We build and service small high-vacuum chambers, and need an active hot cathode ion gauge: a sensor with its own electronics that sends pressure straight to our controllers.
It will sit on crowded ports, often beside equipment that is baked.

1. Fit a DN40CF port to ISO 3669: 70 mm flange, six M6 bolts on a 58.7 mm circle, our copper gaskets of 48.15 x 37 x 2 mm.
2. Read from 6.6e-10 to 5e-2 mbar and start anywhere in that range. Output 1 V per decade.
3. Let the fitter choose any direction for the gauge about the port's axis before the bolts are tightened.
4. Allow the chamber to be baked at 200 °C without venting it or blanking the port.
5. Survive 10 bar absolute inside when a chamber is backfilled by mistake.
6. If the electron emitter burns out, the user must have a reading again within a minute, with the vacuum kept.
7. Stay inside a circle of 110 mm about the port's axis and 100 mm above the flange face, cable excluded, in any direction chosen. Weigh no more than 600 g.
8. Run from 24 V DC, plus or minus 10 %, taking at most 8 W while measuring and 16 W while cleaning its own electrodes.
9. Take our existing cable: a nine-way female D-sub with 4-40 UNC screws 25.0 mm apart.
10. Work indoors in air of 0 to 40 °C, protected to IP30 when assembled.
11. We expect 2,000 a year. This is a middle-priced instrument: cost matters, but not ahead of a tight vacuum.

# The design

## What the pressure range asks for

I assume a sensitivity of 10 per mbar. At 6.6e-10 mbar, 1 mA of emission then gives 10 x 0.001 x 6.6e-10 = 6.6 pA of ion current. At 5e-2 mbar the same emission would give 500 µA, so I add a 0.1 mA setting, which gives 50 µA. A logarithmic amplifier from 1 pA to 100 µA covers both.

The other hard cases are the bake and the backfill. At 10 bar absolute the tube sees 0.9 MPa across its wall.

## Four choices that set the layout

| Choice | Taken | Alternative | Why it loses |
|---|---|---|---|
| Electronics | Head that plugs onto the tube | Remote box | 1 pA picked up in the cable is a 15 % error at 6.6e-10 mbar |
| | | Head fixed for good | Soldered boards would have to bear 200 °C |
| Ion collector | 0.2 mm wire inside the grid | Cylinder round the grid | About 1,300 mm² instead of 10 mm² faces the grid's X-rays, which give a false current |
| Direction | Loose bolt ring | One-piece flange | Six holes allow only 60° steps |
| Tube | 25.4 mm outside | 19.05 mm | The feedthroughs reach 9.7 mm from the axis; that tube ends at 9.5 mm |

## Electrodes in a 22.9 mm bore

The grid is a helix of 0.2 mm molybdenum wire, 8 mm across on its centreline, at 2 mm pitch. It blocks about a tenth of the electrons' path. Two 1 mm tantalum posts carry it, each on its own pin. Tantalum caps close most of its ends.

A bought hairpin filament of yttria-coated iridium stands on each side, 2.5 mm clear of the grid. The second one answers the burn-out need: a slide switch selects it.

That makes seven pins: one collector, two grid, four filament. The grid is at 180 V and the filament at 30 V. The second grid pin returns the grid voltage to the head, where it arms the supplies, so pulling the head off is meant to stop them. This cut-off must be proved before release.

## Getting seven pins through steel

Alumina brazed straight into stainless steel would be squeezed on cooling. The difference in shrinkage is about 11e-6 x 760 °C = 0.8 %. Each ceramic therefore stands in a Kovar eyelet with a 0.35 mm cup wall, held off the steel by a 1.2 mm neck. Of each ceramic, 3 mm stays bare on the air side. The earthed header lies between the 180 V pins and the collector pin, and catches surface leakage.

The header plate is 2.2 mm thick. As a simply supported disc it sees 1.24 x 0.9 x 11.45² / 2.2² = 30 MPa. The row of 3 mm holes at 5.56 mm pitch leaves 46 % of the metal, so I count 66 MPa, against about 170 MPa yield for annealed 304L. Where the envelope is stepped for the header, its wall is 0.6 mm: 0.9 x 24.2 / (2 x 0.6) = 18 MPa.

## A flange that turns and a head that comes off

The knife edge is on an insert welded to the envelope. The bolt ring turns on it with 0.15 mm of diametral play until it is bolted. The header's 42.5 mm rim keeps the 41.5 mm ring bore captive.

Above the rim stands a 32.85 mm collar, which slides into a 33 mm bore in the head's tube guide. A key in the bottom plate enters the collar's flared keyway 7.8 mm before the contacts reach the pins. The contacts float 0.3 mm each way, so the collar and rim carry the head and the pins do not.

One M3 screw through the front fins bears in a groove 0.6 mm deep. Two turns back it out 1 mm, and the head lifts off.

## Heat and the board stack

While measuring, the gauge takes at most 7 W, of which the filament uses 3.2 W. The remaining 3.8 W leaves through about 0.022 m² of housing and top plate. At 8 W/m²K that is a rise of about 22 °C, or 40 °C if all 7 W came up into the head, still to be tested.

The power board sits on the guide's rails, which conduct its heat to the bottom plate. A 6.5 mm thermal pad between the interface board and the top plate is squeezed to 5.7 mm. The measuring board lies lowest, directly over the pins, to keep the collector's path short.

## Materials and processes at 2,000 a year

| Pieces | Material | Process | What it asks of the shape |
|---|---|---|---|
| Insert, ring, header | 304L | Turn; mill or drill where needed | Knife edge and tube seat in one chucking |
| Envelope | 304L tube | Saw, turn the ends | Stock diameter, square ends |
| Eyelets | Kovar | Turn | Shoulders that set the height |
| Insulators | Alumina | Press, fire, grind, metallise | Brazed on ground faces only |
| Pins | Kovar | Cold head | One flange |
| Screen, base shield | 304L sheet | Laser cut; bend the shield | Webs wider than the sheet is thick |
| Grid caps | Tantalum sheet | Laser cut, bend | Flat tabs for spot welding |
| Grid, posts, collector | Molybdenum, tantalum, tungsten | Wind, bend or cut wire | Even pitch, stock diameters |
| Housing | 6063-T6 | Extrude, saw, tap | One section, open screw ports |
| Plates | 5052-H32 | Laser cut | One thickness each |
| Tube guide | 6061-T6 | Mill | Steps open from above |
| Socket body | PTFE | Saw, mill | Straight bores |
| Three boards | FR4 | Etch, place, reflow | Shared column holes on the upper two |

The filaments, contacts, board connectors, shield can, plug, jack posts, switch, lamp, spacers, pad, dot and screws are bought.

## Order of assembly

1. Braze eyelets, insulators and pins into the header; leak test.
2. Weld on the base shield and collector, then the finished grid cage, and the fragile filaments last.
3. Weld the envelope to the insert from inside, clean them, and slip on the ring. It cannot pass the rim later.
4. Lower in the electrodes and weld the header right through the wall, so that no crevice is left. Tack in the screen, leak test and bake.
5. Screw the guide to the bottom plate, stack the boards, then fit the housing and top plate.
6. Plug the head on, tighten the lock screw, and calibrate through the small hole in the top plate. Cover it with a dot.

## Check against the brief

| Need | Verdict |
|---|---|
| 1. DN40CF | Met: 70 x 12.7 mm, six 6.7 mm holes on 58.7 mm, knife edge 41.9 mm |
| 2. Range and output | To be tested. **Start missed** at the top: I estimate that a cold start holds only to about 3e-2 mbar, then trips on excess emission. Before release, the emission control must be changed to start at the 0.1 mA setting and heat the filament more slowly, and be proved by cold starts at 5e-2 mbar that give a reading within the minute of need 6. The model still lacks this change to the emission control |
| 3. Any direction | Met: the ring turns 360° |
| 4. Bake at 200 °C | Met by materials, with the head off: the silver-copper braze melts first, at about 780 °C; tightness after repeated bakes to be tested |
| 5. 10 bar absolute | Met by calculation for the steel: 66 MPa at worst, in the header plate. The brazed ceramics are to be proof tested |
| 6. Burn-out | Up to about 3e-2 mbar the switch brings in the second filament with the vacuum kept; its time to a reading is to be measured against the minute. **Missed** above that, where the second filament's cold start trips too, until the emission control is changed as under need 2 |
| 7. Room and mass | Room met: 91 mm of 110 mm across the corner fins, 87.2 mm of 100 mm high. Mass not shown: about 550 g of 600 g by adding up the pieces' volumes, but the boards' components are not in the model yet; add them, then weigh a gauge |
| 8. Supply | Designed for 14.5 to 30 V, 7 W measuring and 14 W cleaning; to be tested |
| 9. Cable | Met: male nine-way plug, posts 25.0 mm apart |
| 10. 0 to 40 °C, IP30 | To be tested; the widest gap beside the plug is about 1.7 mm |
| 11. Volume and price | Processes suit 2,000 a year; not costed |

These weak spots remain:

- Near the bottom of the range, in warm air, the reading may be about 15 % low. The 0.1 mA setting is unsuitable there. The buyer must say what error is allowed, or the input leakage must be cut.
- When both filaments are spent, the whole tube is replaced, and the chamber must be vented. I read need 6 as covering one burn-out; the buyer must confirm that one spare is enough.
- Only 34.5 mm is free between ring and head, so long flange bolts go in with the head off.
- The vacuum depends on twenty-one brazed seams, which is why the header is leak tested before anything is welded to it.

design.py (build123d, millimetres) builds the pieces and their assembly, and ends with product, the parts list, where each made piece names the folder of its shop programs. Its other words: bodies: what moves as one, the first standing still; joins: how the copies of a body hold; joints: a tree, each at 0 in the pose drawn; after: joints that move first; holds_by: the pair that keeps a setting, or hand, or load; lifts_off: kept on by its weight, or free to be pulled out; flexible: thin and springy; stops: copies that meet at the end of a range; order: each copy with the way it comes from, and how far; show: about six seconds of the product at work; stands: false if it is held, hung or bolted down; mounted: what a wall, door or bench holds; comes_out: pulls right out; tube: a soft hose that may be pinched shut; part_of: the larger machine; yearly: how many are made in a year; spec: the ratings, loads, sizes and flows of such a product; fills: oil, gas, sand, potting or vacuum in a vessel, not drawn.

FILE: design.py
"""Active hot cathode ion gauge: a Bayard-Alpert tube on a rotatable CF40 flange, with a plug-on electronics head."""
from math import cos, radians, sqrt, tan

from build123d import *


ON_Z0 = (Align.CENTER, Align.CENTER, Align.MIN)
UNDER_Z0 = (Align.CENTER, Align.CENTER, Align.MAX)
M3, M3_CORE, M3_CLEAR, M3_PITCH = 3, 2.5, 3.4, 0.5

# CF40 rotatable flange (ISO 3669)
RING_D, RING_T, RING_BORE, RING_CHAMFER = 70, 12.7, 41.5, 0.5
BOLT_CIRCLE, BOLT_HOLE, BOLTS = 58.7, 6.7, 6
RECESS_D, KNIFE_D, KNIFE_Z, KNIFE_ANGLE, FLOOR_Z = 48.3, 41.9, 0.65, 20, 1.2
INSERT_D, INSERT_BACK = 48.15, 7.6
LEDGE_D, LEDGE_Z = 28, 3.4  # takes the port screen
FLANK_Z = KNIFE_Z + (INSERT_D - KNIFE_D) / 2 * tan(radians(KNIFE_ANGLE))

# Envelope and header; their butt weld melts right through the wall and the centring step, and leaves no crevice
TUBE_D = 25.4
TUBE_BORE, TUBE_SEAT, TUBE_Z, TUBE_L, EDGE_BREAK = 22.9, 25.6, 4.6, 35, 0.2
STEP_SEAT, STEP_D, STEP_H, LIP_H = 24.2, 24.15, 0.4, 1.2
HEADER_T, WELL_D = 2.2, 21
HEADER_Z = TUBE_Z + TUBE_L + LIP_H

# Feedthroughs: each ceramic stands in a thin Kovar eyelet, and its pin hangs by a flange on its end
SEAL_HOLE, BRAZE_PLAY, METALLISING = 3, 0.06, 0.025
EYELET_D, EYELET_BORE, EYELET_FOOT, EYELET_NECK, EYELET_CUP = 3.7, 2.3, 1.5, 1.2, 1.2
SEAL_D, SEAL_BORE, SEAL_L = SEAL_HOLE - BRAZE_PLAY - 2 * METALLISING, 1.3, 4.2
SEAL_Z = HEADER_Z + HEADER_T + EYELET_NECK
PIN_D, PIN_L, PIN_Z, PIN_CHAMFER, PIN_FLANGE_D, PIN_FLANGE_T = 1, 20.5, 33, 0.2, 2.3, 0.4
PIN_FLANGE_Z = SEAL_Z + SEAL_L - PIN_Z

# Electrodes
WIRE, FOIL, FOIL_R, SET_DOWN = 0.2, 0.3, 0.5, 0.02  # resistance-welded wires sink into each other by SET_DOWN
GRID_D, GRID_PITCH, GRID_TURNS, GRID_Z, GRID_RUN_ON = 8, 2, 9, 11, 10  # both ends run on 10 degrees past a post
GRID_ANGLE = 360 * GRID_TURNS + 2 * GRID_RUN_ON
GRID_H = GRID_PITCH * GRID_ANGLE / 360
POST_D, POST_L = 1, 28
POST_X = (GRID_D + WIRE + POST_D) / 2 - SET_DOWN
GRID_PIN_X = POST_X + (POST_D + PIN_D) / 2 - SET_DOWN
CAP_D, CAP_W, CAP_HOLE, CAP_SLOT, CAP_SLOT_PITCH, CAP_GAP = 8.4, 6, 2.4, (3, 1.2), 5.2, 0.5
TAB_SPAN, TAB_W, TAB_H = 2 * POST_X - POST_D, 2, 2.4
FILAMENT_D, FILAMENT_GAP, FILAMENT_SPAN, FILAMENT_H, FILAMENT_R, LAP = 0.125, 2.5, 6, 14, 0.6, 2.5
FILAMENT_Y = GRID_D / 2 + WIRE + FILAMENT_GAP
BESIDE_PIN = (PIN_D + FILAMENT_D) / 2 - SET_DOWN
COLLECTOR_L, JOG_Z, JOG_ANGLE, JOG_R = 20, 0.5, 25, 1
JOG = (PIN_D + WIRE) / 2 - SET_DOWN
PINS = [(0, 0), (-GRID_PIN_X, 0), (GRID_PIN_X, 0)] + [  # collector, grid, front filament, rear filament
    (i * FILAMENT_SPAN / 2, j * (FILAMENT_Y + BESIDE_PIN)) for j in (-1, 1) for i in (-1, 1)]
SHIELD_D, SHIELD_W, SHIELD_HOLE = 21, 16.4, 2.4
LEG_SPAN, LEG_W, LEG_H = 20.4, 4, 3.5
SCREEN_D, SCREEN_HOLE, SCREEN_PITCH = 27.5, 2.5, 3.3
SCREEN_ROWS = [(row * SCREEN_PITCH * cos(radians(30)), 7 - abs(row)) for row in range(-3, 4)]  # y, holes

# Housing and its plates
HEAD_Z, HEAD_H, PLATE_T = 49.5, 32.5, 1.21
HEAD_TOP = HEAD_Z + HEAD_H
BOW = 270  # the sides are arcs about centres this far beyond the axis
FIN_TIP, WALL_OUT, CORNER_R, CORNER_FIN = 35, 32, 3, 45.5
FINS, FIN_PITCH, FIN_T, ROOT_R = 15, 3.9, 1.6, 0.7
WALL, PORT_BOSS, PORT_SLIT, PORT_THREAD = 1.8, 6.2, 1.3, 9
PLATE_HALF, SCREW_PITCH = 31.7, 54
BASE_T, SINK_D = 2.28, 6.3  # the bottom plate and its countersunk screws
BASE_Z = HEAD_Z - BASE_T
LOCK_Z, LOCK_HOLE = 5.5, 7  # the hole clears the screw's head, so that only its tip bears
LOCK_L = 16

# On the top plate; the plug is a DE-9 (IEC 60807-3)
PLUG_Y, JACK_PITCH, JACK_D, JACK_H, JACK_HOLE = 21, 25, 4.6, 5.9, 5.8
JACK_HEX, JACK_HEX_H = 4.76, 1.6  # for a 3/16 nut driver, below the plate's face
SHELL_W, SHELL_D, SHELL_R, SHELL_H, SHELL_T = 16.9, 8.3, 2.6, 5.9, 0.4
PLUG_PITCH, PLUG_ROWS, DIMPLE_PITCH, DIMPLE_Z = 2.77, 2.84, 4, 3.4
PLUG_PINS = [((i - (n - 1) / 2) * PLUG_PITCH, side * PLUG_ROWS / 2) for n, side in ((5, 1), (4, -1)) for i in range(n)]
SWITCH_AT, WINDOW, KNOB, THROW = (-21.5, 8.8), (8.6, 15), 3.4, 4.4
BEZEL, BEZEL_WELL, BEZEL_H = (7.8, 14.2), (5.4, 11), 1.9
LED_AT, LED_HOLE = (23.7, 14.5), 3.6
DOT_AT, DOT_D = (SWITCH_AT[0], 22.5), 4.2
PROBE_HOLE = 2.4  # over the controller's calibration pad
PLUG_H, SWITCH_H, SWITCH_WELL, LED_Z = 5, 5, 2, 3.7
SWITCH_PINS, LED_PINS = [(0, -4.7), (0, 0), (0, 4.7)], [(-1.27, 0), (1.27, 0)]

# Plug-in joint between tube and head
GUIDE_BORE, GUIDE_CHAMFER, GUIDE_W, GUIDE_L, GUIDE_R, GUIDE_T = 33, 0.5, 39, 50, 3, 8.3
SHELF_Y, SHELF_H, RAIL_Y = 11, 9, 18
COLLAR_D, COLLAR_BORE, COLLAR_H, COLLAR_CHAMFER, RIM_D, RIM_T = 32.85, 26, 10.8, 0.5, 42.5, 1.5
COLLAR_Z = BASE_Z - HEADER_Z
GROOVE_D, GROOVE_W, GROOVE_Z, RAMP_L = 31.6, 3.6, HEAD_Z + LOCK_Z - HEADER_Z, 2.2
KEYWAY_W, KEYWAY_LEAD, KEY_X, KEY_PLAY, PLATE_PLAY = 4, 1.2, 14.5, 0.3, 0.3
SOCKET_D, SOCKET_H, CAVITY_D, TAIL_ROOM = 22.225, 9.2, 2.8, 1.3
CONTACT_D, CONTACT_L, FREE_TAIL, CONTACT_HOLE = 2.2, 4.5, 3.5, 0.7
LOCK_Y = GROOVE_D / 2 + LOCK_L

# Board stack
BOARD_W, BOARD_T, BOARD_NOTCH, BOARD_HOLE = 57, 1.6, 4, 3.2
COLUMNS = [(i * JACK_PITCH / 2, j * PLUG_Y) for j in (-1, 1) for i in (-1, 1)]
MEASURING_L = 2 * RAIL_Y - 1
SHELF_SCREWS = [(i * 15.8, j * 13.5) for i, j in ((-1, -1), (-1, 1), (1, 1))]
LOW_GAP, HIGH_GAP, RAIL_THREAD, SPACER_STUD, SPACER_THREAD = 5, 8, 7, 6, 5
RAIL_H = SHELF_H + BOARD_T + LOW_GAP
MEASURING_Z = HEAD_Z + SHELF_H
POWER_Z = HEAD_Z + RAIL_H
INTERFACE_Z = POWER_Z + BOARD_T + HIGH_GAP
DECK_Z = INTERFACE_Z + BOARD_T
BUS_AT, BUS_ROWS, BUS_PITCH, BUS_PIN, BUS_SOCKET_H, BUS_GRIP = (23.6, -7), 8, 2.54, 0.64, 3.7, 2.8
BUS_PINS = [(i * BUS_PITCH / 2, ((BUS_ROWS - 1) / 2 - row) * BUS_PITCH) for row in range(BUS_ROWS) for i in (-1, 1)]
LEAD_HOLE, SWITCH_HOLE, TAIL = 1, 1.4, 2.6
CAN_AT, CAN_W, CAN_H = (-18.5, 0), 16.5, 3.6
PAD_AT, PAD_W, PAD_L, PAD_T = (0, -22), 16, 9, 6.5  # the top plate squeezes the pad by 12 %

BOLT_PLACES = PolarLocations(BOLT_CIRCLE / 2, BOLTS, start_angle=30).locations
CORNERS = [(i * SCREW_PITCH / 2, j * SCREW_PITCH / 2) for i, j in ((1, 1), (-1, 1), (-1, -1), (1, -1))]


def bowed_square(half):
    """A square with bowed sides and round corners."""
    with BuildSketch() as outline:
        Rectangle(3 * half, 3 * half)
        for centre in PolarLocations(BOW, 4).locations:
            with Locations(centre):
                Circle(BOW + half, mode=Mode.INTERSECT)
        fillet(outline.vertices(), CORNER_R)
    return outline.sketch


def d_shape(grow):
    """The inside of the DE-9 shell, grown all round."""
    with BuildSketch() as outline:
        Trapezoid(SHELL_W + 1, SHELL_D, 80, rotation=180)
        fillet(outline.vertices(), SHELL_R)
        if grow:
            offset(amount=grow)
    return outline.sketch


def make_bolt_ring():
    with BuildPart() as ring:
        Cylinder(RING_D / 2, RING_T, align=ON_Z0)
        Hole(RING_BORE / 2)
        chamfer(ring.edges().filter_by(GeomType.CIRCLE), RING_CHAMFER)
        Cylinder(RECESS_D / 2, INSERT_BACK, align=ON_Z0, mode=Mode.SUBTRACT)
        with Locations(BOLT_PLACES):
            Hole(BOLT_HOLE / 2)
    return ring.part


def make_knife_insert():
    """The bolts press it onto the CF40 copper gasket through the ring, which also locks its turning."""
    with BuildPart() as insert:
        with BuildSketch(Plane.XZ):
            Polygon((KNIFE_D / 2, KNIFE_Z), (INSERT_D / 2, FLANK_Z), (INSERT_D / 2, INSERT_BACK),
                    (TUBE_SEAT / 2, INSERT_BACK), (TUBE_SEAT / 2, TUBE_Z), (TUBE_BORE / 2, TUBE_Z),
                    (TUBE_BORE / 2, LEDGE_Z), (LEDGE_D / 2, LEDGE_Z), (LEDGE_D / 2, FLOOR_Z),
                    (KNIFE_D / 2, FLOOR_Z), align=None)
        revolve()
        chamfer(insert.edges().group_by(Axis.Z)[-1].sort_by(SortBy.RADIUS)[-1], RING_CHAMFER)
    return insert.part


def make_envelope():
    with BuildPart() as envelope:
        Cylinder(TUBE_D / 2, TUBE_L, align=ON_Z0)
        chamfer(envelope.edges().sort_by(Axis.Z)[0], EDGE_BREAK)
        with Locations((0, 0, TUBE_L)):
            CounterBoreHole(TUBE_BORE / 2, STEP_SEAT / 2, STEP_H)
    return envelope.part


def make_port_screen():
    with BuildPart() as screen:
        with BuildSketch():
            Circle(SCREEN_D / 2)
            for y, count in SCREEN_ROWS:
                with Locations((0, y)), GridLocations(SCREEN_PITCH, 0, count, 1):
                    Circle(SCREEN_HOLE / 2, mode=Mode.SUBTRACT)
        extrude(amount=FOIL)
    return screen.part


def make_header():
    """Pin plate and collar in one. The rim stops the head and traps the bolt ring; the lock screw bears in the groove."""
    top, groove_top, groove_foot = COLLAR_Z + COLLAR_H, GROOVE_Z + GROOVE_W / 2, GROOVE_Z - GROOVE_W / 2
    with BuildPart() as header:
        with BuildSketch(Plane.XZ):
            Polygon((COLLAR_BORE / 2, COLLAR_Z), (COLLAR_D / 2, COLLAR_Z), (COLLAR_D / 2, groove_foot - RAMP_L),
                    (GROOVE_D / 2, groove_foot), (GROOVE_D / 2, groove_top), (COLLAR_D / 2, groove_top),
                    (COLLAR_D / 2, top), (COLLAR_BORE / 2, top), align=None)
        revolve()
        chamfer(header.edges().group_by(Axis.Z)[-1].sort_by(SortBy.RADIUS)[-1], COLLAR_CHAMFER)
        with BuildSketch(Plane.YZ), Locations((0, top)):  # the keyway and its flared mouth
            Rectangle(KEYWAY_W, 2 * COLLAR_H)
            RegularPolygon(KEYWAY_W / 2 + KEYWAY_LEAD, 4)
        extrude(amount=COLLAR_D, mode=Mode.SUBTRACT)
        with BuildSketch(Plane.XZ):
            Polygon((0, 0), (TUBE_BORE / 2, 0), (TUBE_BORE / 2, -LIP_H - STEP_H), (STEP_D / 2, -LIP_H - STEP_H),
                    (STEP_D / 2, -LIP_H), (TUBE_D / 2, -LIP_H), (TUBE_D / 2, COLLAR_Z - RIM_T),
                    (RIM_D / 2, COLLAR_Z - RIM_T), (RIM_D / 2, COLLAR_Z), (WELL_D / 2, COLLAR_Z),
                    (WELL_D / 2, HEADER_T), (0, HEADER_T), align=None)
        revolve()
        with Locations(PINS):
            Hole(SEAL_HOLE / 2)
    return header.part


def make_eyelet():
    """Its neck keeps the steel's shrinkage from the cup, which shrinks as the ceramic does."""
    with BuildPart() as eyelet:
        Cylinder(EYELET_D / 2, EYELET_NECK + EYELET_CUP, align=ON_Z0)
        Cylinder((SEAL_HOLE - BRAZE_PLAY) / 2, EYELET_FOOT, align=UNDER_Z0)
        with Locations((0, 0, EYELET_NECK + EYELET_CUP)):
            CounterBoreHole(EYELET_BORE / 2, SEAL_HOLE / 2, EYELET_CUP)
    return eyelet.part


def make_insulator(stock=0):
    """Bare in the bore, and for 3 above the eyelet."""
    with BuildPart() as insulator:
        Cylinder(SEAL_D / 2 + stock, SEAL_L + 2 * stock)
        Hole(SEAL_BORE / 2)
    return insulator.part


def make_feedthrough_pin():
    with BuildPart() as pin:
        Cylinder(PIN_D / 2, PIN_L, align=ON_Z0)
        chamfer(pin.edges().filter_by(GeomType.CIRCLE), PIN_CHAMFER)
        with Locations((0, 0, PIN_FLANGE_Z)):
            Cylinder(PIN_FLANGE_D / 2, PIN_FLANGE_T, align=ON_Z0)
    return pin.part


def foil_legs(span, width, height):
    """Two legs bent up from foil, span apart outside."""
    with BuildPart() as legs:
        with BuildSketch(Plane.XZ):
            with Locations((0, height)):
                RectangleRounded(span, 2 * height, FOIL_R + FOIL)
                RectangleRounded(span - 2 * FOIL, 2 * (height - FOIL), FOIL_R, mode=Mode.SUBTRACT)
            Rectangle(2 * span, 2 * height, mode=Mode.INTERSECT)
            Rectangle(span - 2 * (FOIL_R + FOIL), height, mode=Mode.SUBTRACT)
        extrude(amount=width / 2, both=True)
    return legs.part


def shield_floor(span):
    """The flat part of the base shield, as long as span over its legs."""
    with BuildSketch() as floor:
        Circle(SHIELD_D / 2)
        Rectangle(SHIELD_W, 2 * SHIELD_D, mode=Mode.INTERSECT)
        Rectangle(span, LEG_W)
        with Locations(PINS):
            Circle(SHIELD_HOLE / 2, mode=Mode.SUBTRACT)
    return floor.sketch


def make_base_shield():
    with BuildPart() as shield:
        extrude(shield_floor(LEG_SPAN - 2 * (FOIL_R + FOIL)), amount=FOIL)
        add(foil_legs(LEG_SPAN, LEG_W, LEG_H))
    return shield.part


def make_grid_post():
    with BuildPart() as post:
        Cylinder(POST_D / 2, POST_L, align=ON_Z0)
    return post.part


def make_grid():
    with BuildPart() as grid:
        with BuildLine():
            path = Helix(GRID_PITCH, GRID_H, GRID_D / 2)
        with BuildSketch(Plane(path @ 0, z_dir=path % 0)):
            Circle(WIRE / 2)
        sweep(is_frenet=True)
    return grid.part


def cap_floor(span):
    """The flat part of a grid cap, as long as span over its tabs."""
    with BuildSketch() as floor:
        Circle(CAP_D / 2)
        Rectangle(CAP_W, 2 * CAP_D, mode=Mode.INTERSECT)
        Rectangle(span, TAB_W)
        Circle(CAP_HOLE / 2, mode=Mode.SUBTRACT)
        with GridLocations(0, CAP_SLOT_PITCH, 1, 2):
            SlotOverall(*CAP_SLOT, mode=Mode.SUBTRACT)
    return floor.sketch


def make_grid_cap():
    """Its tabs lie against the posts, and are spot welded to them."""
    with BuildPart() as cap:
        extrude(cap_floor(TAB_SPAN - 2 * (FOIL_R + FOIL)), amount=FOIL)
        add(foil_legs(TAB_SPAN, TAB_W, TAB_H))
    return cap.part


def make_collector():
    """Starts beside the centre pin, then steps over onto the grid's axis."""
    jog_end = JOG_Z + JOG / tan(radians(JOG_ANGLE))
    with BuildPart() as collector:
        with BuildLine(Plane.XZ):
            FilletPolyline((JOG, LAP), (JOG, -JOG_Z), (0, -jog_end), (0, -COLLECTOR_L), radius=JOG_R)
        with BuildSketch(Plane((JOG, 0, LAP))):
            Circle(WIRE / 2)
        sweep()
    return collector.part


def make_filament():
    leg = FILAMENT_SPAN / 2
    with BuildPart() as filament:
        with BuildLine(Plane.XZ):
            FilletPolyline((-leg, LAP), (-leg, -1), (-FILAMENT_R, -FILAMENT_H), (FILAMENT_R, -FILAMENT_H),
                           (leg, -1), (leg, LAP), radius=FILAMENT_R)
        with BuildSketch(Plane((-leg, 0, LAP))):
            Circle(FILAMENT_D / 2)
        sweep()
    return filament.part


def housing_section():
    """The extrusion: a bowed wall, fins, and an open screw port in each corner."""
    fin_end = (Align.MAX, Align.CENTER)
    with BuildSketch() as hollow:
        add(bowed_square(WALL_OUT - WALL))
        with Locations(CORNERS):
            Circle(PORT_BOSS / 2, mode=Mode.SUBTRACT)
        fillet(hollow.vertices(), ROOT_R)
        with PolarLocations(SCREW_PITCH / sqrt(2), 4, start_angle=45):
            Circle(M3_CORE / 2)
            Rectangle(PORT_BOSS, PORT_SLIT, align=fin_end)
    with BuildSketch() as section:
        add(bowed_square(WALL_OUT))
        for fin in range(FINS):
            across = (fin - FINS // 2) * FIN_PITCH
            tip = sqrt((BOW + FIN_TIP) ** 2 - across ** 2) - BOW
            with PolarLocations(0, 4), Locations((tip, across)):
                SlotOverall(3 * FIN_T, FIN_T, align=fin_end)
        with PolarLocations(CORNER_FIN, 4, start_angle=45):
            SlotOverall(3 * FIN_T, FIN_T, align=fin_end)
        offset(amount=ROOT_R)  # out and in again rounds the roots
        offset(amount=-ROOT_R)
        add(hollow.sketch, mode=Mode.SUBTRACT)
    return section.sketch


def make_housing():
    with BuildPart() as housing:
        extrude(housing_section(), amount=HEAD_H)
        with Locations((0, 0, 0), (0, 0, HEAD_H)), Locations(CORNERS):
            Cylinder(M3 / 2, 2 * PORT_THREAD, mode=Mode.SUBTRACT)
        with Locations(Plane((0, -FIN_TIP, LOCK_Z), z_dir=(0, -1, 0))):
            Hole(LOCK_HOLE / 2, depth=FIN_TIP)
    return housing.part


def make_top_plate():
    with BuildPart() as plate:
        with BuildSketch():
            add(bowed_square(PLATE_HALF))
            with Locations(CORNERS):
                Circle(M3_CLEAR / 2, mode=Mode.SUBTRACT)
            with Locations((0, PLUG_Y)):
                add(d_shape(SHELL_T + 0.4), mode=Mode.SUBTRACT)
                Rectangle(JACK_PITCH, JACK_HOLE / 2, mode=Mode.SUBTRACT)
                with GridLocations(JACK_PITCH, 0, 2, 1):
                    Circle(JACK_HOLE / 2, mode=Mode.SUBTRACT)
            with Locations(SWITCH_AT):
                RectangleRounded(*WINDOW, 0.3, mode=Mode.SUBTRACT)
            with Locations(LED_AT):
                Circle(LED_HOLE / 2, mode=Mode.SUBTRACT)
            with Locations(DOT_AT):
                Circle(PROBE_HOLE / 2, mode=Mode.SUBTRACT)
        extrude(amount=PLATE_T)
    return plate.part


def make_bottom_plate():
    with BuildPart() as plate:
        with BuildSketch():
            add(bowed_square(WALL_OUT))
            Circle(GUIDE_BORE / 2 + PLATE_PLAY, mode=Mode.SUBTRACT)
            with Locations((KEY_X, 0)):  # the key that lines up the tube's pins
                RectangleRounded(KEYWAY_W, KEYWAY_W - KEY_PLAY, 0.3, align=(Align.MIN, Align.CENTER))
        extrude(amount=BASE_T)
        with Locations(-Plane.XY), Locations(CORNERS + COLUMNS):
            CounterSinkHole(M3_CLEAR / 2, SINK_D / 2, counter_sink_angle=90)
    return plate.part


def make_tube_guide():
    """Takes the collar and the lock screw. Its shelves carry the measuring board; its rails carry and cool the power board."""
    with BuildPart() as guide:
        with BuildSketch():
            RectangleRounded(GUIDE_W, GUIDE_L, GUIDE_R)
        extrude(amount=RAIL_H)
        Hole(GUIDE_BORE / 2)
        chamfer(guide.faces().sort_by(Axis.Z)[0].inner_wires()[0].edges(), GUIDE_CHAMFER)
        for half, floor in ((RAIL_Y, SHELF_H), (SHELF_Y, GUIDE_T)):
            with Locations((0, 0, floor)):
                Box(GUIDE_W, 2 * half, RAIL_H, align=ON_Z0, mode=Mode.SUBTRACT)
        with Locations(SHELF_SCREWS):
            Hole(M3 / 2)
        with Locations(COLUMNS):
            Hole(M3_CORE / 2)
            with Locations((0, 0, 0), (0, 0, RAIL_H)):
                Cylinder(M3 / 2, 2 * RAIL_THREAD, mode=Mode.SUBTRACT)
        with Locations(Plane((0, -GUIDE_L / 2, LOCK_Z), z_dir=(0, -1, 0))):
            Hole(M3 / 2, depth=GUIDE_L / 2)
    return guide.part


def make_power_board():
    """Outline, column holes and bus holes are also those of the interface board."""
    with BuildPart() as board:
        with BuildSketch():
            Rectangle(BOARD_W, BOARD_W)
            with Locations(CORNERS):
                Circle(BOARD_NOTCH, mode=Mode.SUBTRACT)
            with Locations(COLUMNS):
                Circle(BOARD_HOLE / 2, mode=Mode.SUBTRACT)
            with Locations(BUS_AT), Locations(BUS_PINS):
                Circle(LEAD_HOLE / 2, mode=Mode.SUBTRACT)
        extrude(amount=BOARD_T)
    return board.part


def make_measuring_board():
    with BuildPart() as board:
        Box(BOARD_W, MEASURING_L, BOARD_T, align=ON_Z0)
        with Locations(SHELF_SCREWS):
            Hole(BOARD_HOLE / 2)
        with Locations(BUS_AT), Locations(BUS_PINS):
            Hole(LEAD_HOLE / 2)
        with Locations(PINS):
            Hole(CONTACT_HOLE / 2)
    return board.part


def make_interface_board():
    with BuildPart() as board:
        add(make_power_board())
        for at, pins, hole in (((0, PLUG_Y), PLUG_PINS, LEAD_HOLE), (LED_AT, LED_PINS, LEAD_HOLE),
                               (SWITCH_AT, SWITCH_PINS, SWITCH_HOLE)):
            with Locations(at), Locations(pins):
                Hole(hole / 2)
    return board.part


def make_socket_body():
    """Hangs under the board on the contacts' shoulders, takes their push and keeps fingers off them."""
    with BuildPart() as body:
        Cylinder(SOCKET_D / 2, SOCKET_H, align=UNDER_Z0)
        with Locations(PINS):
            Hole(TAIL_ROOM / 2)
            with Locations((0, 0, -FREE_TAIL)):
                Cylinder(CAVITY_D / 2, SOCKET_H, align=UNDER_Z0, mode=Mode.SUBTRACT)
    return body.part



def make_socket_contact():
    """Floats in its cavity on a slender tail, and finds the pin with its bell mouth."""
    with BuildPart() as contact:
        with Locations((0, 0, -FREE_TAIL)):
            Cylinder(CONTACT_D / 2, CONTACT_L, align=UNDER_Z0)
            Cylinder(0.45 / 2, FREE_TAIL + TAIL, align=ON_Z0)
        with Locations(Plane((0, 0, -FREE_TAIL - CONTACT_L), z_dir=(0, 0, -1))):
            CounterSinkHole(0.75, 1.05, depth=4, counter_sink_angle=60)
            with Locations((0, 0, -1.4)):
                Cylinder(0.75, 1)
                Cylinder(0.4, 1, mode=Mode.SUBTRACT)  # the spring fingers close under the pin's size
    return contact.part


def make_shield_can():
    with BuildPart() as can:
        Box(CAN_W, CAN_W, CAN_H, align=ON_Z0)
        offset(amount=-0.2, openings=can.faces().sort_by(Axis.Z)[0])
        with PolarLocations(CAN_W / 2, 4), GridLocations(0, 6, 1, 2):
            Box(1, 2.6, 1, mode=Mode.SUBTRACT)  # tracks pass under the wall here
    return can.part


def make_bus_header():
    with BuildPart() as header:
        with Locations((0, 0, BOARD_T)):
            Box(2 * BUS_PITCH, BUS_ROWS * BUS_PITCH, 2.5, align=ON_Z0)
        with BuildSketch(Plane.XY.offset(BUS_SOCKET_H - BUS_GRIP - LOW_GAP)):
            with Locations(BUS_PINS):
                Rectangle(BUS_PIN, BUS_PIN)
        extrude(amount=LOW_GAP + BOARD_T + HIGH_GAP - 2 * (BUS_SOCKET_H - BUS_GRIP))
    return header.part


def make_bus_socket():
    with BuildPart() as socket:
        Box(2 * BUS_PITCH, BUS_ROWS * BUS_PITCH, BUS_SOCKET_H, align=ON_Z0)
        with Locations(BUS_PINS):
            Cylinder(0.4, TAIL, align=UNDER_Z0)
            with Locations((0, 0, 0.5)):
                Box(BUS_PIN, BUS_PIN, BUS_SOCKET_H, align=ON_Z0, mode=Mode.SUBTRACT)
    return socket.part


def make_plug_shell():
    with BuildPart() as plug:
        extrude(d_shape(1), amount=PLUG_H)
        with BuildSketch(Plane.XY.offset(PLUG_H)):
            RectangleRounded(30.8, 12.5, 1)
        extrude(amount=-0.8)
        with BuildSketch(Plane.XY.offset(PLUG_H)):
            add(d_shape(SHELL_T))
        extrude(amount=SHELL_H)
        with GridLocations(JACK_PITCH, 0, 2, 1):
            Cylinder(JACK_D / 2, PLUG_H, align=ON_Z0)
            Hole(BOARD_HOLE / 2)
        extrude(d_shape(0), amount=PLUG_H + SHELL_H, mode=Mode.SUBTRACT)
        with Locations((0, 0, PLUG_H + DIMPLE_Z)), GridLocations(DIMPLE_PITCH, SHELL_D + 4.3, 3, 2):
            Sphere(2, mode=Mode.SUBTRACT)  # earthing dimples
    return plug.part


def make_plug_insert():
    with BuildPart() as insert:
        extrude(d_shape(0), amount=PLUG_H)
        with Locations(PLUG_PINS):
            Hole(0.5)
    return insert.part


def make_plug_pin():
    with BuildPart() as pin:
        Cylinder(0.5, PLUG_H + SHELL_H - 0.7, align=ON_Z0)
        fillet(pin.edges().sort_by(Axis.Z)[-1], 0.4)
        Cylinder(0.4, TAIL, align=UNDER_Z0)
    return pin.part


def make_jack_post():
    with BuildPart() as post:
        Cylinder(JACK_D / 2, JACK_H, align=ON_Z0)
        chamfer(post.edges().sort_by(Axis.Z)[-1], 0.4)
        with BuildSketch():
            RegularPolygon(JACK_HEX / 2, 6, major_radius=False)
        extrude(amount=JACK_HEX_H)
        Cylinder(M3 / 2, 11, align=UNDER_Z0)
        with Locations((0, 0, JACK_H)):
            Hole(2.84 / 2, depth=5)  # 4-40 UNC
    return post.part


def make_switch_case():
    with BuildPart() as case:
        Box(WINDOW[0] + 1, WINDOW[1] + 1, SWITCH_H, align=ON_Z0)
        with Locations((0, 0, SWITCH_H)):
            Box(*BEZEL, BEZEL_H, align=ON_Z0)
            Box(*BEZEL_WELL, BEZEL_H, align=ON_Z0, mode=Mode.SUBTRACT)
            Box(KNOB + 0.2, KNOB + THROW, SWITCH_WELL, align=UNDER_Z0, mode=Mode.SUBTRACT)
        with Locations(SWITCH_PINS):
            Cylinder(0.6, TAIL, align=UNDER_Z0)
    return case.part


def make_switch_slider():
    with BuildPart() as slider:
        Box(KNOB, KNOB, SWITCH_WELL + BEZEL_H, align=ON_Z0)
        fillet(slider.edges().group_by(Axis.Z)[-1], 0.3)
    return slider.part


def make_status_led():
    with BuildPart() as led:
        with Locations((0, 0, LED_Z)):
            Cylinder(1.5, 5.2, align=ON_Z0)
            fillet(led.edges().sort_by(Axis.Z)[-1], 1.4)
            Cylinder(1.9, 1, align=ON_Z0)
            with Locations(LED_PINS):
                Box(0.6, 0.5, LED_Z + TAIL, align=UNDER_Z0)
    return led.part


def make_thermal_pad():
    with BuildPart() as pad:
        Box(PAD_W, PAD_L, PAD_T, align=ON_Z0)
    return pad.part


def make_calibration_dot():
    with BuildPart() as dot:
        Cylinder(DOT_D / 2, 0.15, align=ON_Z0)
    return dot.part


def make_high_spacer():
    with BuildPart() as spacer:
        with BuildSketch():
            RegularPolygon(5.5 / 2, 6, major_radius=False)
        extrude(amount=HIGH_GAP)
        Cylinder(M3 / 2, SPACER_STUD, align=UNDER_Z0)
        with Locations((0, 0, HIGH_GAP)):
            Hole(M3 / 2, depth=SPACER_THREAD)
    return spacer.part


def cross_recess():
    with BuildPart() as recess:
        for plane in (Plane.XZ, Plane.YZ):
            with BuildSketch(plane):
                Polygon((-1.5, 0), (0, -1.8), (1.5, 0), align=None)
            extrude(amount=0.35, both=True)
    return recess.part


def make_sunk_screw():
    """ISO 7046 M3 x 8."""
    with BuildPart() as screw:
        Cone(M3 / 2, SINK_D / 2, (SINK_D - M3) / 2, align=UNDER_Z0)
        Cylinder(5.5 / 2, SINK_D, mode=Mode.INTERSECT)
        Cylinder(M3 / 2, 8, align=UNDER_Z0)
        add(cross_recess(), mode=Mode.SUBTRACT)
    return screw.part


def make_pan_screw(length):
    """ISO 7045 M3."""
    with BuildPart() as screw:
        Cylinder(2.8, 2.4, align=ON_Z0)
        fillet(screw.edges().sort_by(Axis.Z)[-1], 1.3)
        Cylinder(M3 / 2, length, align=UNDER_Z0)
        with Locations((0, 0, 2.4)):
            add(cross_recess(), mode=Mode.SUBTRACT)
    return screw.part


if __name__ == "__main__":
    insulator, pin, post, cap = make_insulator(), make_feedthrough_pin(), make_grid_post(), make_grid_cap()
    filament, contact, bus_socket = make_filament(), make_socket_contact(), make_bus_socket()
    plug_pin, jack_post, eyelet, high_spacer = make_plug_pin(), make_jack_post(), make_eyelet(), make_high_spacer()
    plate_screw, short_screw, sunk_screw = make_pan_screw(8), make_pan_screw(6), make_sunk_screw()
    assembly = Compound(children=[
        Location() * make_knife_insert(),  # Knife insert-1
        Location() * make_bolt_ring(),  # Bolt ring-1
        Location((0, 0, TUBE_Z)) * make_envelope(),  # Envelope-1
        Location((0, 0, LEDGE_Z - FOIL)) * make_port_screen(),  # Port screen-1
        Location((0, 0, HEADER_Z)) * make_header(),  # Header-1
        *[Location((*at, HEADER_Z + HEADER_T)) * eyelet for at in PINS],  # Eyelet
        *[Location((*at, SEAL_Z + SEAL_L / 2)) * insulator for at in PINS],  # Insulator
        *[Location((*at, PIN_Z)) * pin for at in PINS],  # Feedthrough pin
        Location((0, 0, HEADER_Z - LEG_H)) * make_base_shield(),  # Base shield-1
        *[Location((x, 0, PIN_Z + LAP - POST_L)) * post for x in (-POST_X, POST_X)],  # Grid post
        Location((0, 0, GRID_Z + GRID_H + CAP_GAP)) * cap,  # Grid cap-1
        Location((0, 0, GRID_Z - CAP_GAP), (180, 0, 0)) * cap,  # Grid cap-2
        Location((0, 0, GRID_Z), (0, 0, -GRID_RUN_ON)) * make_grid(),  # Grid-1
        Location((0, 0, PIN_Z)) * make_collector(),  # Collector-1
        *[Location((0, y, PIN_Z)) * filament for y in (-FILAMENT_Y, FILAMENT_Y)],  # Filament
        Location((0, 0, HEAD_Z)) * make_housing(),  # Housing-1
        Location((0, 0, HEAD_TOP)) * make_top_plate(),  # Top plate-1
        Location((0, 0, BASE_Z)) * make_bottom_plate(),  # Bottom plate-1
        Location((0, 0, HEAD_Z)) * make_tube_guide(),  # Tube guide-1
        Location((0, 0, MEASURING_Z)) * make_measuring_board(),  # Measuring board-1
        Location((0, 0, POWER_Z)) * make_power_board(),  # Power board-1
        Location((0, 0, INTERFACE_Z)) * make_interface_board(),  # Interface board-1
        Location((0, 0, MEASURING_Z)) * make_socket_body(),  # Socket body-1
        *[Location((*at, MEASURING_Z)) * contact for at in PINS],  # Socket contact
        Location((*CAN_AT, MEASURING_Z + BOARD_T)) * make_shield_can(),  # Shield can-1
        Location((*BUS_AT, POWER_Z)) * make_bus_header(),  # Bus header-1
        Location((*BUS_AT, MEASURING_Z + BOARD_T)) * bus_socket,  # Bus socket-1
        Location((*BUS_AT, INTERFACE_Z), (180, 0, 0)) * bus_socket,  # Bus socket-2
        *[Location((*at, POWER_Z + BOARD_T)) * high_spacer for at in COLUMNS],  # High spacer
        Location((0, PLUG_Y, DECK_Z)) * make_plug_shell(),  # Plug shell-1
        Location((0, PLUG_Y, DECK_Z)) * make_plug_insert(),  # Plug insert-1
        *[Location((x, PLUG_Y + y, DECK_Z)) * plug_pin for x, y in PLUG_PINS],  # Plug pin
        *[Location((*at, DECK_Z + PLUG_H)) * jack_post for at in COLUMNS[2:]],  # Jack post
        Location((*SWITCH_AT, DECK_Z)) * make_switch_case(),  # Switch case-1
        Location((*SWITCH_AT, DECK_Z)) * Pos(0, -THROW / 2, SWITCH_H - SWITCH_WELL) * make_switch_slider(),  # Switch slider-1
        Location((*LED_AT, DECK_Z)) * make_status_led(),  # Status LED-1
        Location((*PAD_AT, DECK_Z)) * make_thermal_pad(),  # Thermal pad-1
        Location((*DOT_AT, HEAD_TOP + PLATE_T)) * make_calibration_dot(),  # Calibration dot-1
        *[Location((*at, HEAD_TOP + PLATE_T)) * plate_screw for at in CORNERS],  # Plate screw
        *[Location((*at, BASE_Z), (180, 0, 0)) * sunk_screw for at in CORNERS + COLUMNS],  # Sunk screw
        *[Location((*at, MEASURING_Z + BOARD_T)) * short_screw for at in SHELF_SCREWS],  # Short screw
        *[Location((*at, DECK_Z)) * short_screw for at in COLUMNS[:2]],  # Short screw
        Location((0, -LOCK_Y, HEAD_Z + LOCK_Z), (90, 0, 45)) * make_pan_screw(LOCK_L),  # Lock screw-1
    ])


def copies(name, last, first=1):
    return [f"{name}-{n}" for n in range(first, last + 1)]


def put(names, way, travel):
    return {"put": names, "from": way, "travel": travel}


def thread(male, top, bottom, d=M3, pitch=M3_PITCH):
    return {"male": male, "d": d, "pitch": pitch, "from": [0, 0, top], "to": [0, 0, bottom]}


ABOVE, BELOW, FRONT, REAR = [0, 0, 1], [0, 0, -1], [0, -1, 0], [0, 1, 0]
STAINLESS = {"material": "stainless steel 304L", "finish": "stainless steel"}
TANTALUM = {"material": "tantalum", "finish": "steel"}
KOVAR = {"material": "nickel alloy Kovar", "finish": "nickel"}
SHEET = {"material": "aluminium 5052-H32", "finish": "aluminium"}
FR4 = {"material": "FR4", "finish": "green plastic"}
PLUG = "D-sub 9 male plug, vertical, for boards"
SWITCH = "slide switch SPDT 3 A with detent"
SLIDER_AT = [SWITCH_AT[0], SWITCH_AT[1] - THROW / 2, DECK_Z + SWITCH_H]
UNLOCK, LOCK_OUT = 2 * 360, 23 * 360  # the lock screw clears the groove; it leaves its thread
LIFT = 18  # the head is clear of the collar

product = {
    "name": "Active hot cathode ion gauge, DN40CF",
    "yearly": 2000,
    "pieces": {
        "Knife insert": {"folder": "knife_insert", **STAINLESS},
        "Bolt ring": {"folder": "bolt_ring", **STAINLESS},
        "Envelope": {"folder": "envelope", **STAINLESS},
        "Port screen": {"folder": "port_screen", **STAINLESS},
        "Header": {"folder": "header", **STAINLESS},
        "Eyelet": {"folder": "eyelet", **KOVAR},
        "Insulator": {"folder": "insulator", "material": "ceramic Al2O3", "finish": "white ceramic"},
        "Feedthrough pin": {"folder": "feedthrough_pin", **KOVAR},
        "Base shield": {"folder": "base_shield", **STAINLESS},
        "Grid post": {"folder": "grid_post", **TANTALUM},
        "Grid cap": {"folder": "grid_cap", **TANTALUM},
        "Grid": {"folder": "grid", "material": "molybdenum", "finish": "steel"},
        "Collector": {"folder": "collector", "material": "tungsten", "finish": "steel"},
        "Housing": {"folder": "housing", "material": "aluminium 6063-T6", "finish": "#d9dad6 paint"},
        "Top plate": {"folder": "top_plate", **SHEET},
        "Bottom plate": {"folder": "bottom_plate", **SHEET},
        "Tube guide": {"folder": "tube_guide", "material": "aluminium 6061-T6", "finish": "aluminium"},
        "Socket body": {"folder": "socket_body", "material": "PTFE", "finish": "white plastic"},
        "Measuring board": {"folder": "measuring_board", **FR4},
        "Power board": {"folder": "power_board", **FR4},
        "Interface board": {"folder": "interface_board", **FR4},
        "Filament": {"bought": "hairpin filament, yttria-coated iridium wire 0.125, 1.6 V 3.2 W", "finish": "steel",
                     "material": "tungsten"},
        "Socket contact": {"bought": "spring pin receptacle with long solder tail, for 1.0 pins, 5 A", "material": "beryllium copper",
                           "finish": "gold", "flexible": True},  # only its fingers and tail flex
        "Shield can": {"bought": "surface-mount shield can 16.5 x 16.5 x 3.6", "material": "nickel silver", "finish": "nickel"},
        "Bus header": {"bought": "double-ended stacking header 2x8, 2.54 pitch, 3 A", "finish": "black plastic", "grams": 1},
        "Bus socket": {"bought": "low socket strip 2x8, 2.54 pitch, 3 A", "finish": "black plastic", "grams": 1},
        "Plug shell": {"bought": PLUG, "finish": "nickel", "grams": 4},
        "Plug insert": {"bought": PLUG, "finish": "black plastic", "grams": 1},
        "Plug pin": {"bought": PLUG, "material": "brass C360", "finish": "gold"},
        "Jack post": {"bought": "round D-sub jack post with hexagon foot, 4-40 UNC inside, M3 x 11 stud with locking patch",
                      "material": "brass C360", "finish": "nickel",
                      "threads": [thread(True, 0, -11), thread(False, JACK_H, JACK_H - 5, 2.84, 0.635)]},
        "Switch case": {"bought": SWITCH, "finish": "black plastic", "grams": 1.5},
        "Switch slider": {"bought": SWITCH, "finish": "black plastic", "grams": 0.1},
        "Status LED": {"bought": "two-colour LED lamp 3 mm, red and green, 2 V 10 mA", "finish": "dark grey plastic", "grams": 0.1},
        "Thermal pad": {"bought": f"thermal gap pad {PAD_W} x {PAD_L} x {PAD_T}", "material": "silicone", "finish": "grey rubber"},
        "Calibration dot": {"bought": "self-adhesive polyester dot", "material": "PET", "finish": "white plastic"},
        "High spacer": {"bought": f"hexagon spacer M3 x {HIGH_GAP}, male-female", "material": "brass C360", "finish": "nickel",
                        "threads": [thread(True, 0, -SPACER_STUD), thread(False, HIGH_GAP, HIGH_GAP - SPACER_THREAD)]},
        "Plate screw": {"bought": "ISO7045 M3x8", "finish": "stainless steel"},
        "Sunk screw": {"bought": "countersunk cross-recess screw M3 x 8, ISO 7046", "material": "stainless steel 304",
                       "finish": "stainless steel", "threads": [thread(True, -1.65, -8)]},
        "Short screw": {"bought": "ISO7045 M3x6", "finish": "stainless steel"},
        "Lock screw": {"bought": f"ISO7045 M3x{LOCK_L} with locking patch", "finish": "stainless steel"},
    },
    "bodies": {
        "tube": ["Knife insert-1"],
        "ring": ["Bolt ring-1"],
        "head": ["Housing-1", "Top plate-1", "Bottom plate-1", "Tube guide-1", "Measuring board-1", "Power board-1",
                 "Interface board-1", "Bus header-1", "Plug shell-1", "Plug insert-1", "Switch case-1", "Status LED-1",
                 "Thermal pad-1", "Calibration dot-1", "Shield can-1", *copies("Socket contact", 7), *copies("Bus socket", 2),
                 "Socket body-1", *copies("High spacer", 4), *copies("Plug pin", 9), *copies("Jack post", 2),
                 *copies("Plate screw", 4), *copies("Sunk screw", 8), *copies("Short screw", 5)],
        "lock screw": ["Lock screw-1"],
        "slider": ["Switch slider-1"],
    },
    "joins": [
        # laser welds: the envelope's foot from inside, the header right through the wall
        ["Envelope-1", "Knife insert-1", "weld"], ["Header-1", "Envelope-1", "weld"],
        ["Port screen-1", "Knife insert-1", "weld"], ["Base shield-1", "Header-1", "weld"],
        # silver-copper in a vacuum furnace; each piece sits on a shoulder, and a graphite jig holds both ends of the pins
        *[[eyelet, "Header-1", "braze"] for eyelet in copies("Eyelet", 7)],
        *[[*pair, "braze"] for pair in zip(copies("Insulator", 7), copies("Eyelet", 7))],
        *[[*pair, "braze"] for pair in zip(copies("Feedthrough pin", 7), copies("Insulator", 7))],
        # resistance welds, all lapped or crossed
        ["Collector-1", "Feedthrough pin-1", "weld"],
        ["Grid post-1", "Feedthrough pin-2", "weld"], ["Grid post-2", "Feedthrough pin-3", "weld"],
        *[[cap, post, "weld"] for cap in copies("Grid cap", 2) for post in copies("Grid post", 2)],
        *[["Grid-1", post, "weld"] for post in copies("Grid post", 2)],
        *[["Filament-1", pin, "weld"] for pin in copies("Feedthrough pin", 5, 4)],
        *[["Filament-2", pin, "weld"] for pin in copies("Feedthrough pin", 7, 6)],
        # in the head
        *[[part, "Measuring board-1", "solder"] for part in ["Bus socket-1", "Shield can-1", *copies("Socket contact", 7)]],
        ["Bus header-1", "Power board-1", "solder"],
        *[[part, "Interface board-1", "solder"]
          for part in ["Bus socket-2", "Switch case-1", "Status LED-1", *copies("Plug pin", 9)]],
        # both stick by themselves, and the pad is then clamped by the top plate
        ["Thermal pad-1", "Interface board-1", "glue"], ["Calibration dot-1", "Top plate-1", "glue"],
    ],
    "joints": [
        {"name": "aim", "type": "hinge", "on": "tube", "moves": "ring", "at": [0, 0, INSERT_BACK], "axis": ABOVE,
         "lifts_off": True},  # until it is bolted, the ring also slides up the envelope as far as the collar
        {"name": "unplug", "type": "slide", "on": "tube", "moves": "head", "at": [0, 0, HEAD_Z], "axis": ABOVE,
         "range": [0, LIFT], "comes_out": True, "after": {"lock": UNLOCK},
         "holds_by": "hand"},  # only while it is lifted off for baking: seated, the lock screw clamps it
        {"name": "lock", "type": "screw", "on": "head", "moves": "lock screw", "at": [0, -LOCK_Y, HEAD_Z + LOCK_Z],
         "axis": FRONT, "pitch": M3_PITCH, "range": [0, LOCK_OUT], "comes_out": True},
        {"name": "select", "type": "slide", "on": "head", "moves": "slider", "at": SLIDER_AT, "axis": REAR,
         "range": [0, THROW], "holds_by": ["Switch slider-1", "Switch case-1"]},
    ],
    "stops": [
        {"joint": "unplug", "at": 0, "between": ["Bottom plate-1", "Header-1"]},
        {"joint": "lock", "at": 0, "between": ["Lock screw-1", "Header-1"]},
        *[{"joint": "select", "at": end, "between": ["Switch slider-1", "Switch case-1"]} for end in (0, THROW)],
    ],
    "order": [
        {"group": "feedthrough", "steps": [
            {"put": ["Header-1"]}, put(copies("Eyelet", 7), ABOVE, 20), put(copies("Insulator", 7), ABOVE, 20),
            put(copies("Feedthrough pin", 7), ABOVE, 30)]},
        {"group": "anode", "steps": [
            {"put": ["Grid cap-1"]}, put(copies("Grid post", 2), BELOW, 8), put(["Grid-1"], BELOW, 25),
            put(["Grid cap-2"], BELOW, 5)]},
        {"group": "electrodes", "steps": [
            {"put": ["@feedthrough"]}, put(["Base shield-1"], BELOW, 15), put(["Collector-1"], BELOW, 10),
            put(["@anode"], BELOW, 30), put(copies("Filament", 2), BELOW, 30)]},
        {"group": "measuring", "steps": [
            {"put": ["Measuring board-1"]}, put(["Socket body-1"], BELOW, 8), put(copies("Socket contact", 7), BELOW, 15),
            put(["Bus socket-1", "Shield can-1"], ABOVE, 8)]},
        {"group": "power", "steps": [{"put": ["Power board-1"]}, put(["Bus header-1"], ABOVE, 15)]},
        {"group": "interface", "steps": [
            {"put": ["Interface board-1"]}, put(["Bus socket-2"], BELOW, 8),
            put(["Plug shell-1", "Plug insert-1", *copies("Plug pin", 9)], ABOVE, 10),
            put(["Switch case-1", "Switch slider-1"], ABOVE, 15), put(["Status LED-1"], ABOVE, 15),
            put(["Thermal pad-1"], ABOVE, 15)]},
        {"group": "electronics", "steps": [
            {"put": ["Tube guide-1"]}, put(["Bottom plate-1"], BELOW, 10), put(copies("Sunk screw", 8, 5), BELOW, 15),
            put(["@measuring"], ABOVE, 20), put(copies("Short screw", 3), ABOVE, 15),
            put(["@power"], ABOVE, 10), put(copies("High spacer", 4), ABOVE, 15),
            put(["@interface"], ABOVE, 10), put(copies("Short screw", 5, 4), ABOVE, 20),
            put(copies("Jack post", 2), ABOVE, 20), put(["Housing-1"], ABOVE, 45),
            put(copies("Sunk screw", 4), BELOW, 15), put(["Top plate-1"], ABOVE, 12),
            put(copies("Plate screw", 4), ABOVE, 15)]},
        {"put": ["Knife insert-1"]}, put(["Envelope-1"], ABOVE, 10), put(["Bolt ring-1"], ABOVE, 60),
        put(["@electrodes"], ABOVE, 40), put(["Port screen-1"], BELOW, 10),
        put(["@electronics"], ABOVE, 20), put(["Lock screw-1"], FRONT, 22), put(["Calibration dot-1"], ABOVE, 10),
    ],
    "show": [
        {"move": {"aim": 210}, "seconds": 1.2},
        {"move": {"lock": UNLOCK}, "seconds": 0.5}, {"move": {"unplug": LIFT}, "seconds": 0.8},
        {"move": {"unplug": 0}, "seconds": 0.8}, {"move": {"lock": 0}, "seconds": 0.5},
        {"move": {"select": THROW}, "seconds": 0.7}, {"light": True, "seconds": 1.8},
    ],
    "fills": [{"in": "Envelope-1", "of": "vacuum", "litres": 0.014}],  # only on a pumped chamber: the port is open
    "stands": False,
    "mounted": ["Bolt ring-1", "Knife insert-1"],
    "part_of": "vacuum chamber",
    "spec": {
        "mates": [["Bolt ring-1", "CF40 flange", [0, 0, 0], BELOW], ["Plug shell-1", "D-sub 9 male"]],
        "vacuum": ["Knife insert-1", "Envelope-1", "Port screen-1", "Header-1", "Base shield-1", "Grid-1", "Collector-1",
                   *copies("Insulator", 7), *copies("Feedthrough pin", 7), *copies("Grid post", 2),
                   *copies("Grid cap", 2), *copies("Filament", 2), *copies("Eyelet", 7)],
        "mbar": 6.6e-10, "bar": 10, "range_c": [0, 40],
        "bake_c": 200,  # the tube alone, with the head off
        "volts": 24, "watts": 14,  # it takes 14.5 to 30 V, and 7 W at most outside degas
        "ip": 30, "grams": 510, "size": [RING_D, RING_D, None],
        "hot": {name: 1500 for name in copies("Filament", 2)},  # one at a time, in degas; 1200 to 1330 measuring
        "loads": [{"in": "Envelope-1", "bar": 10}],
    },
}
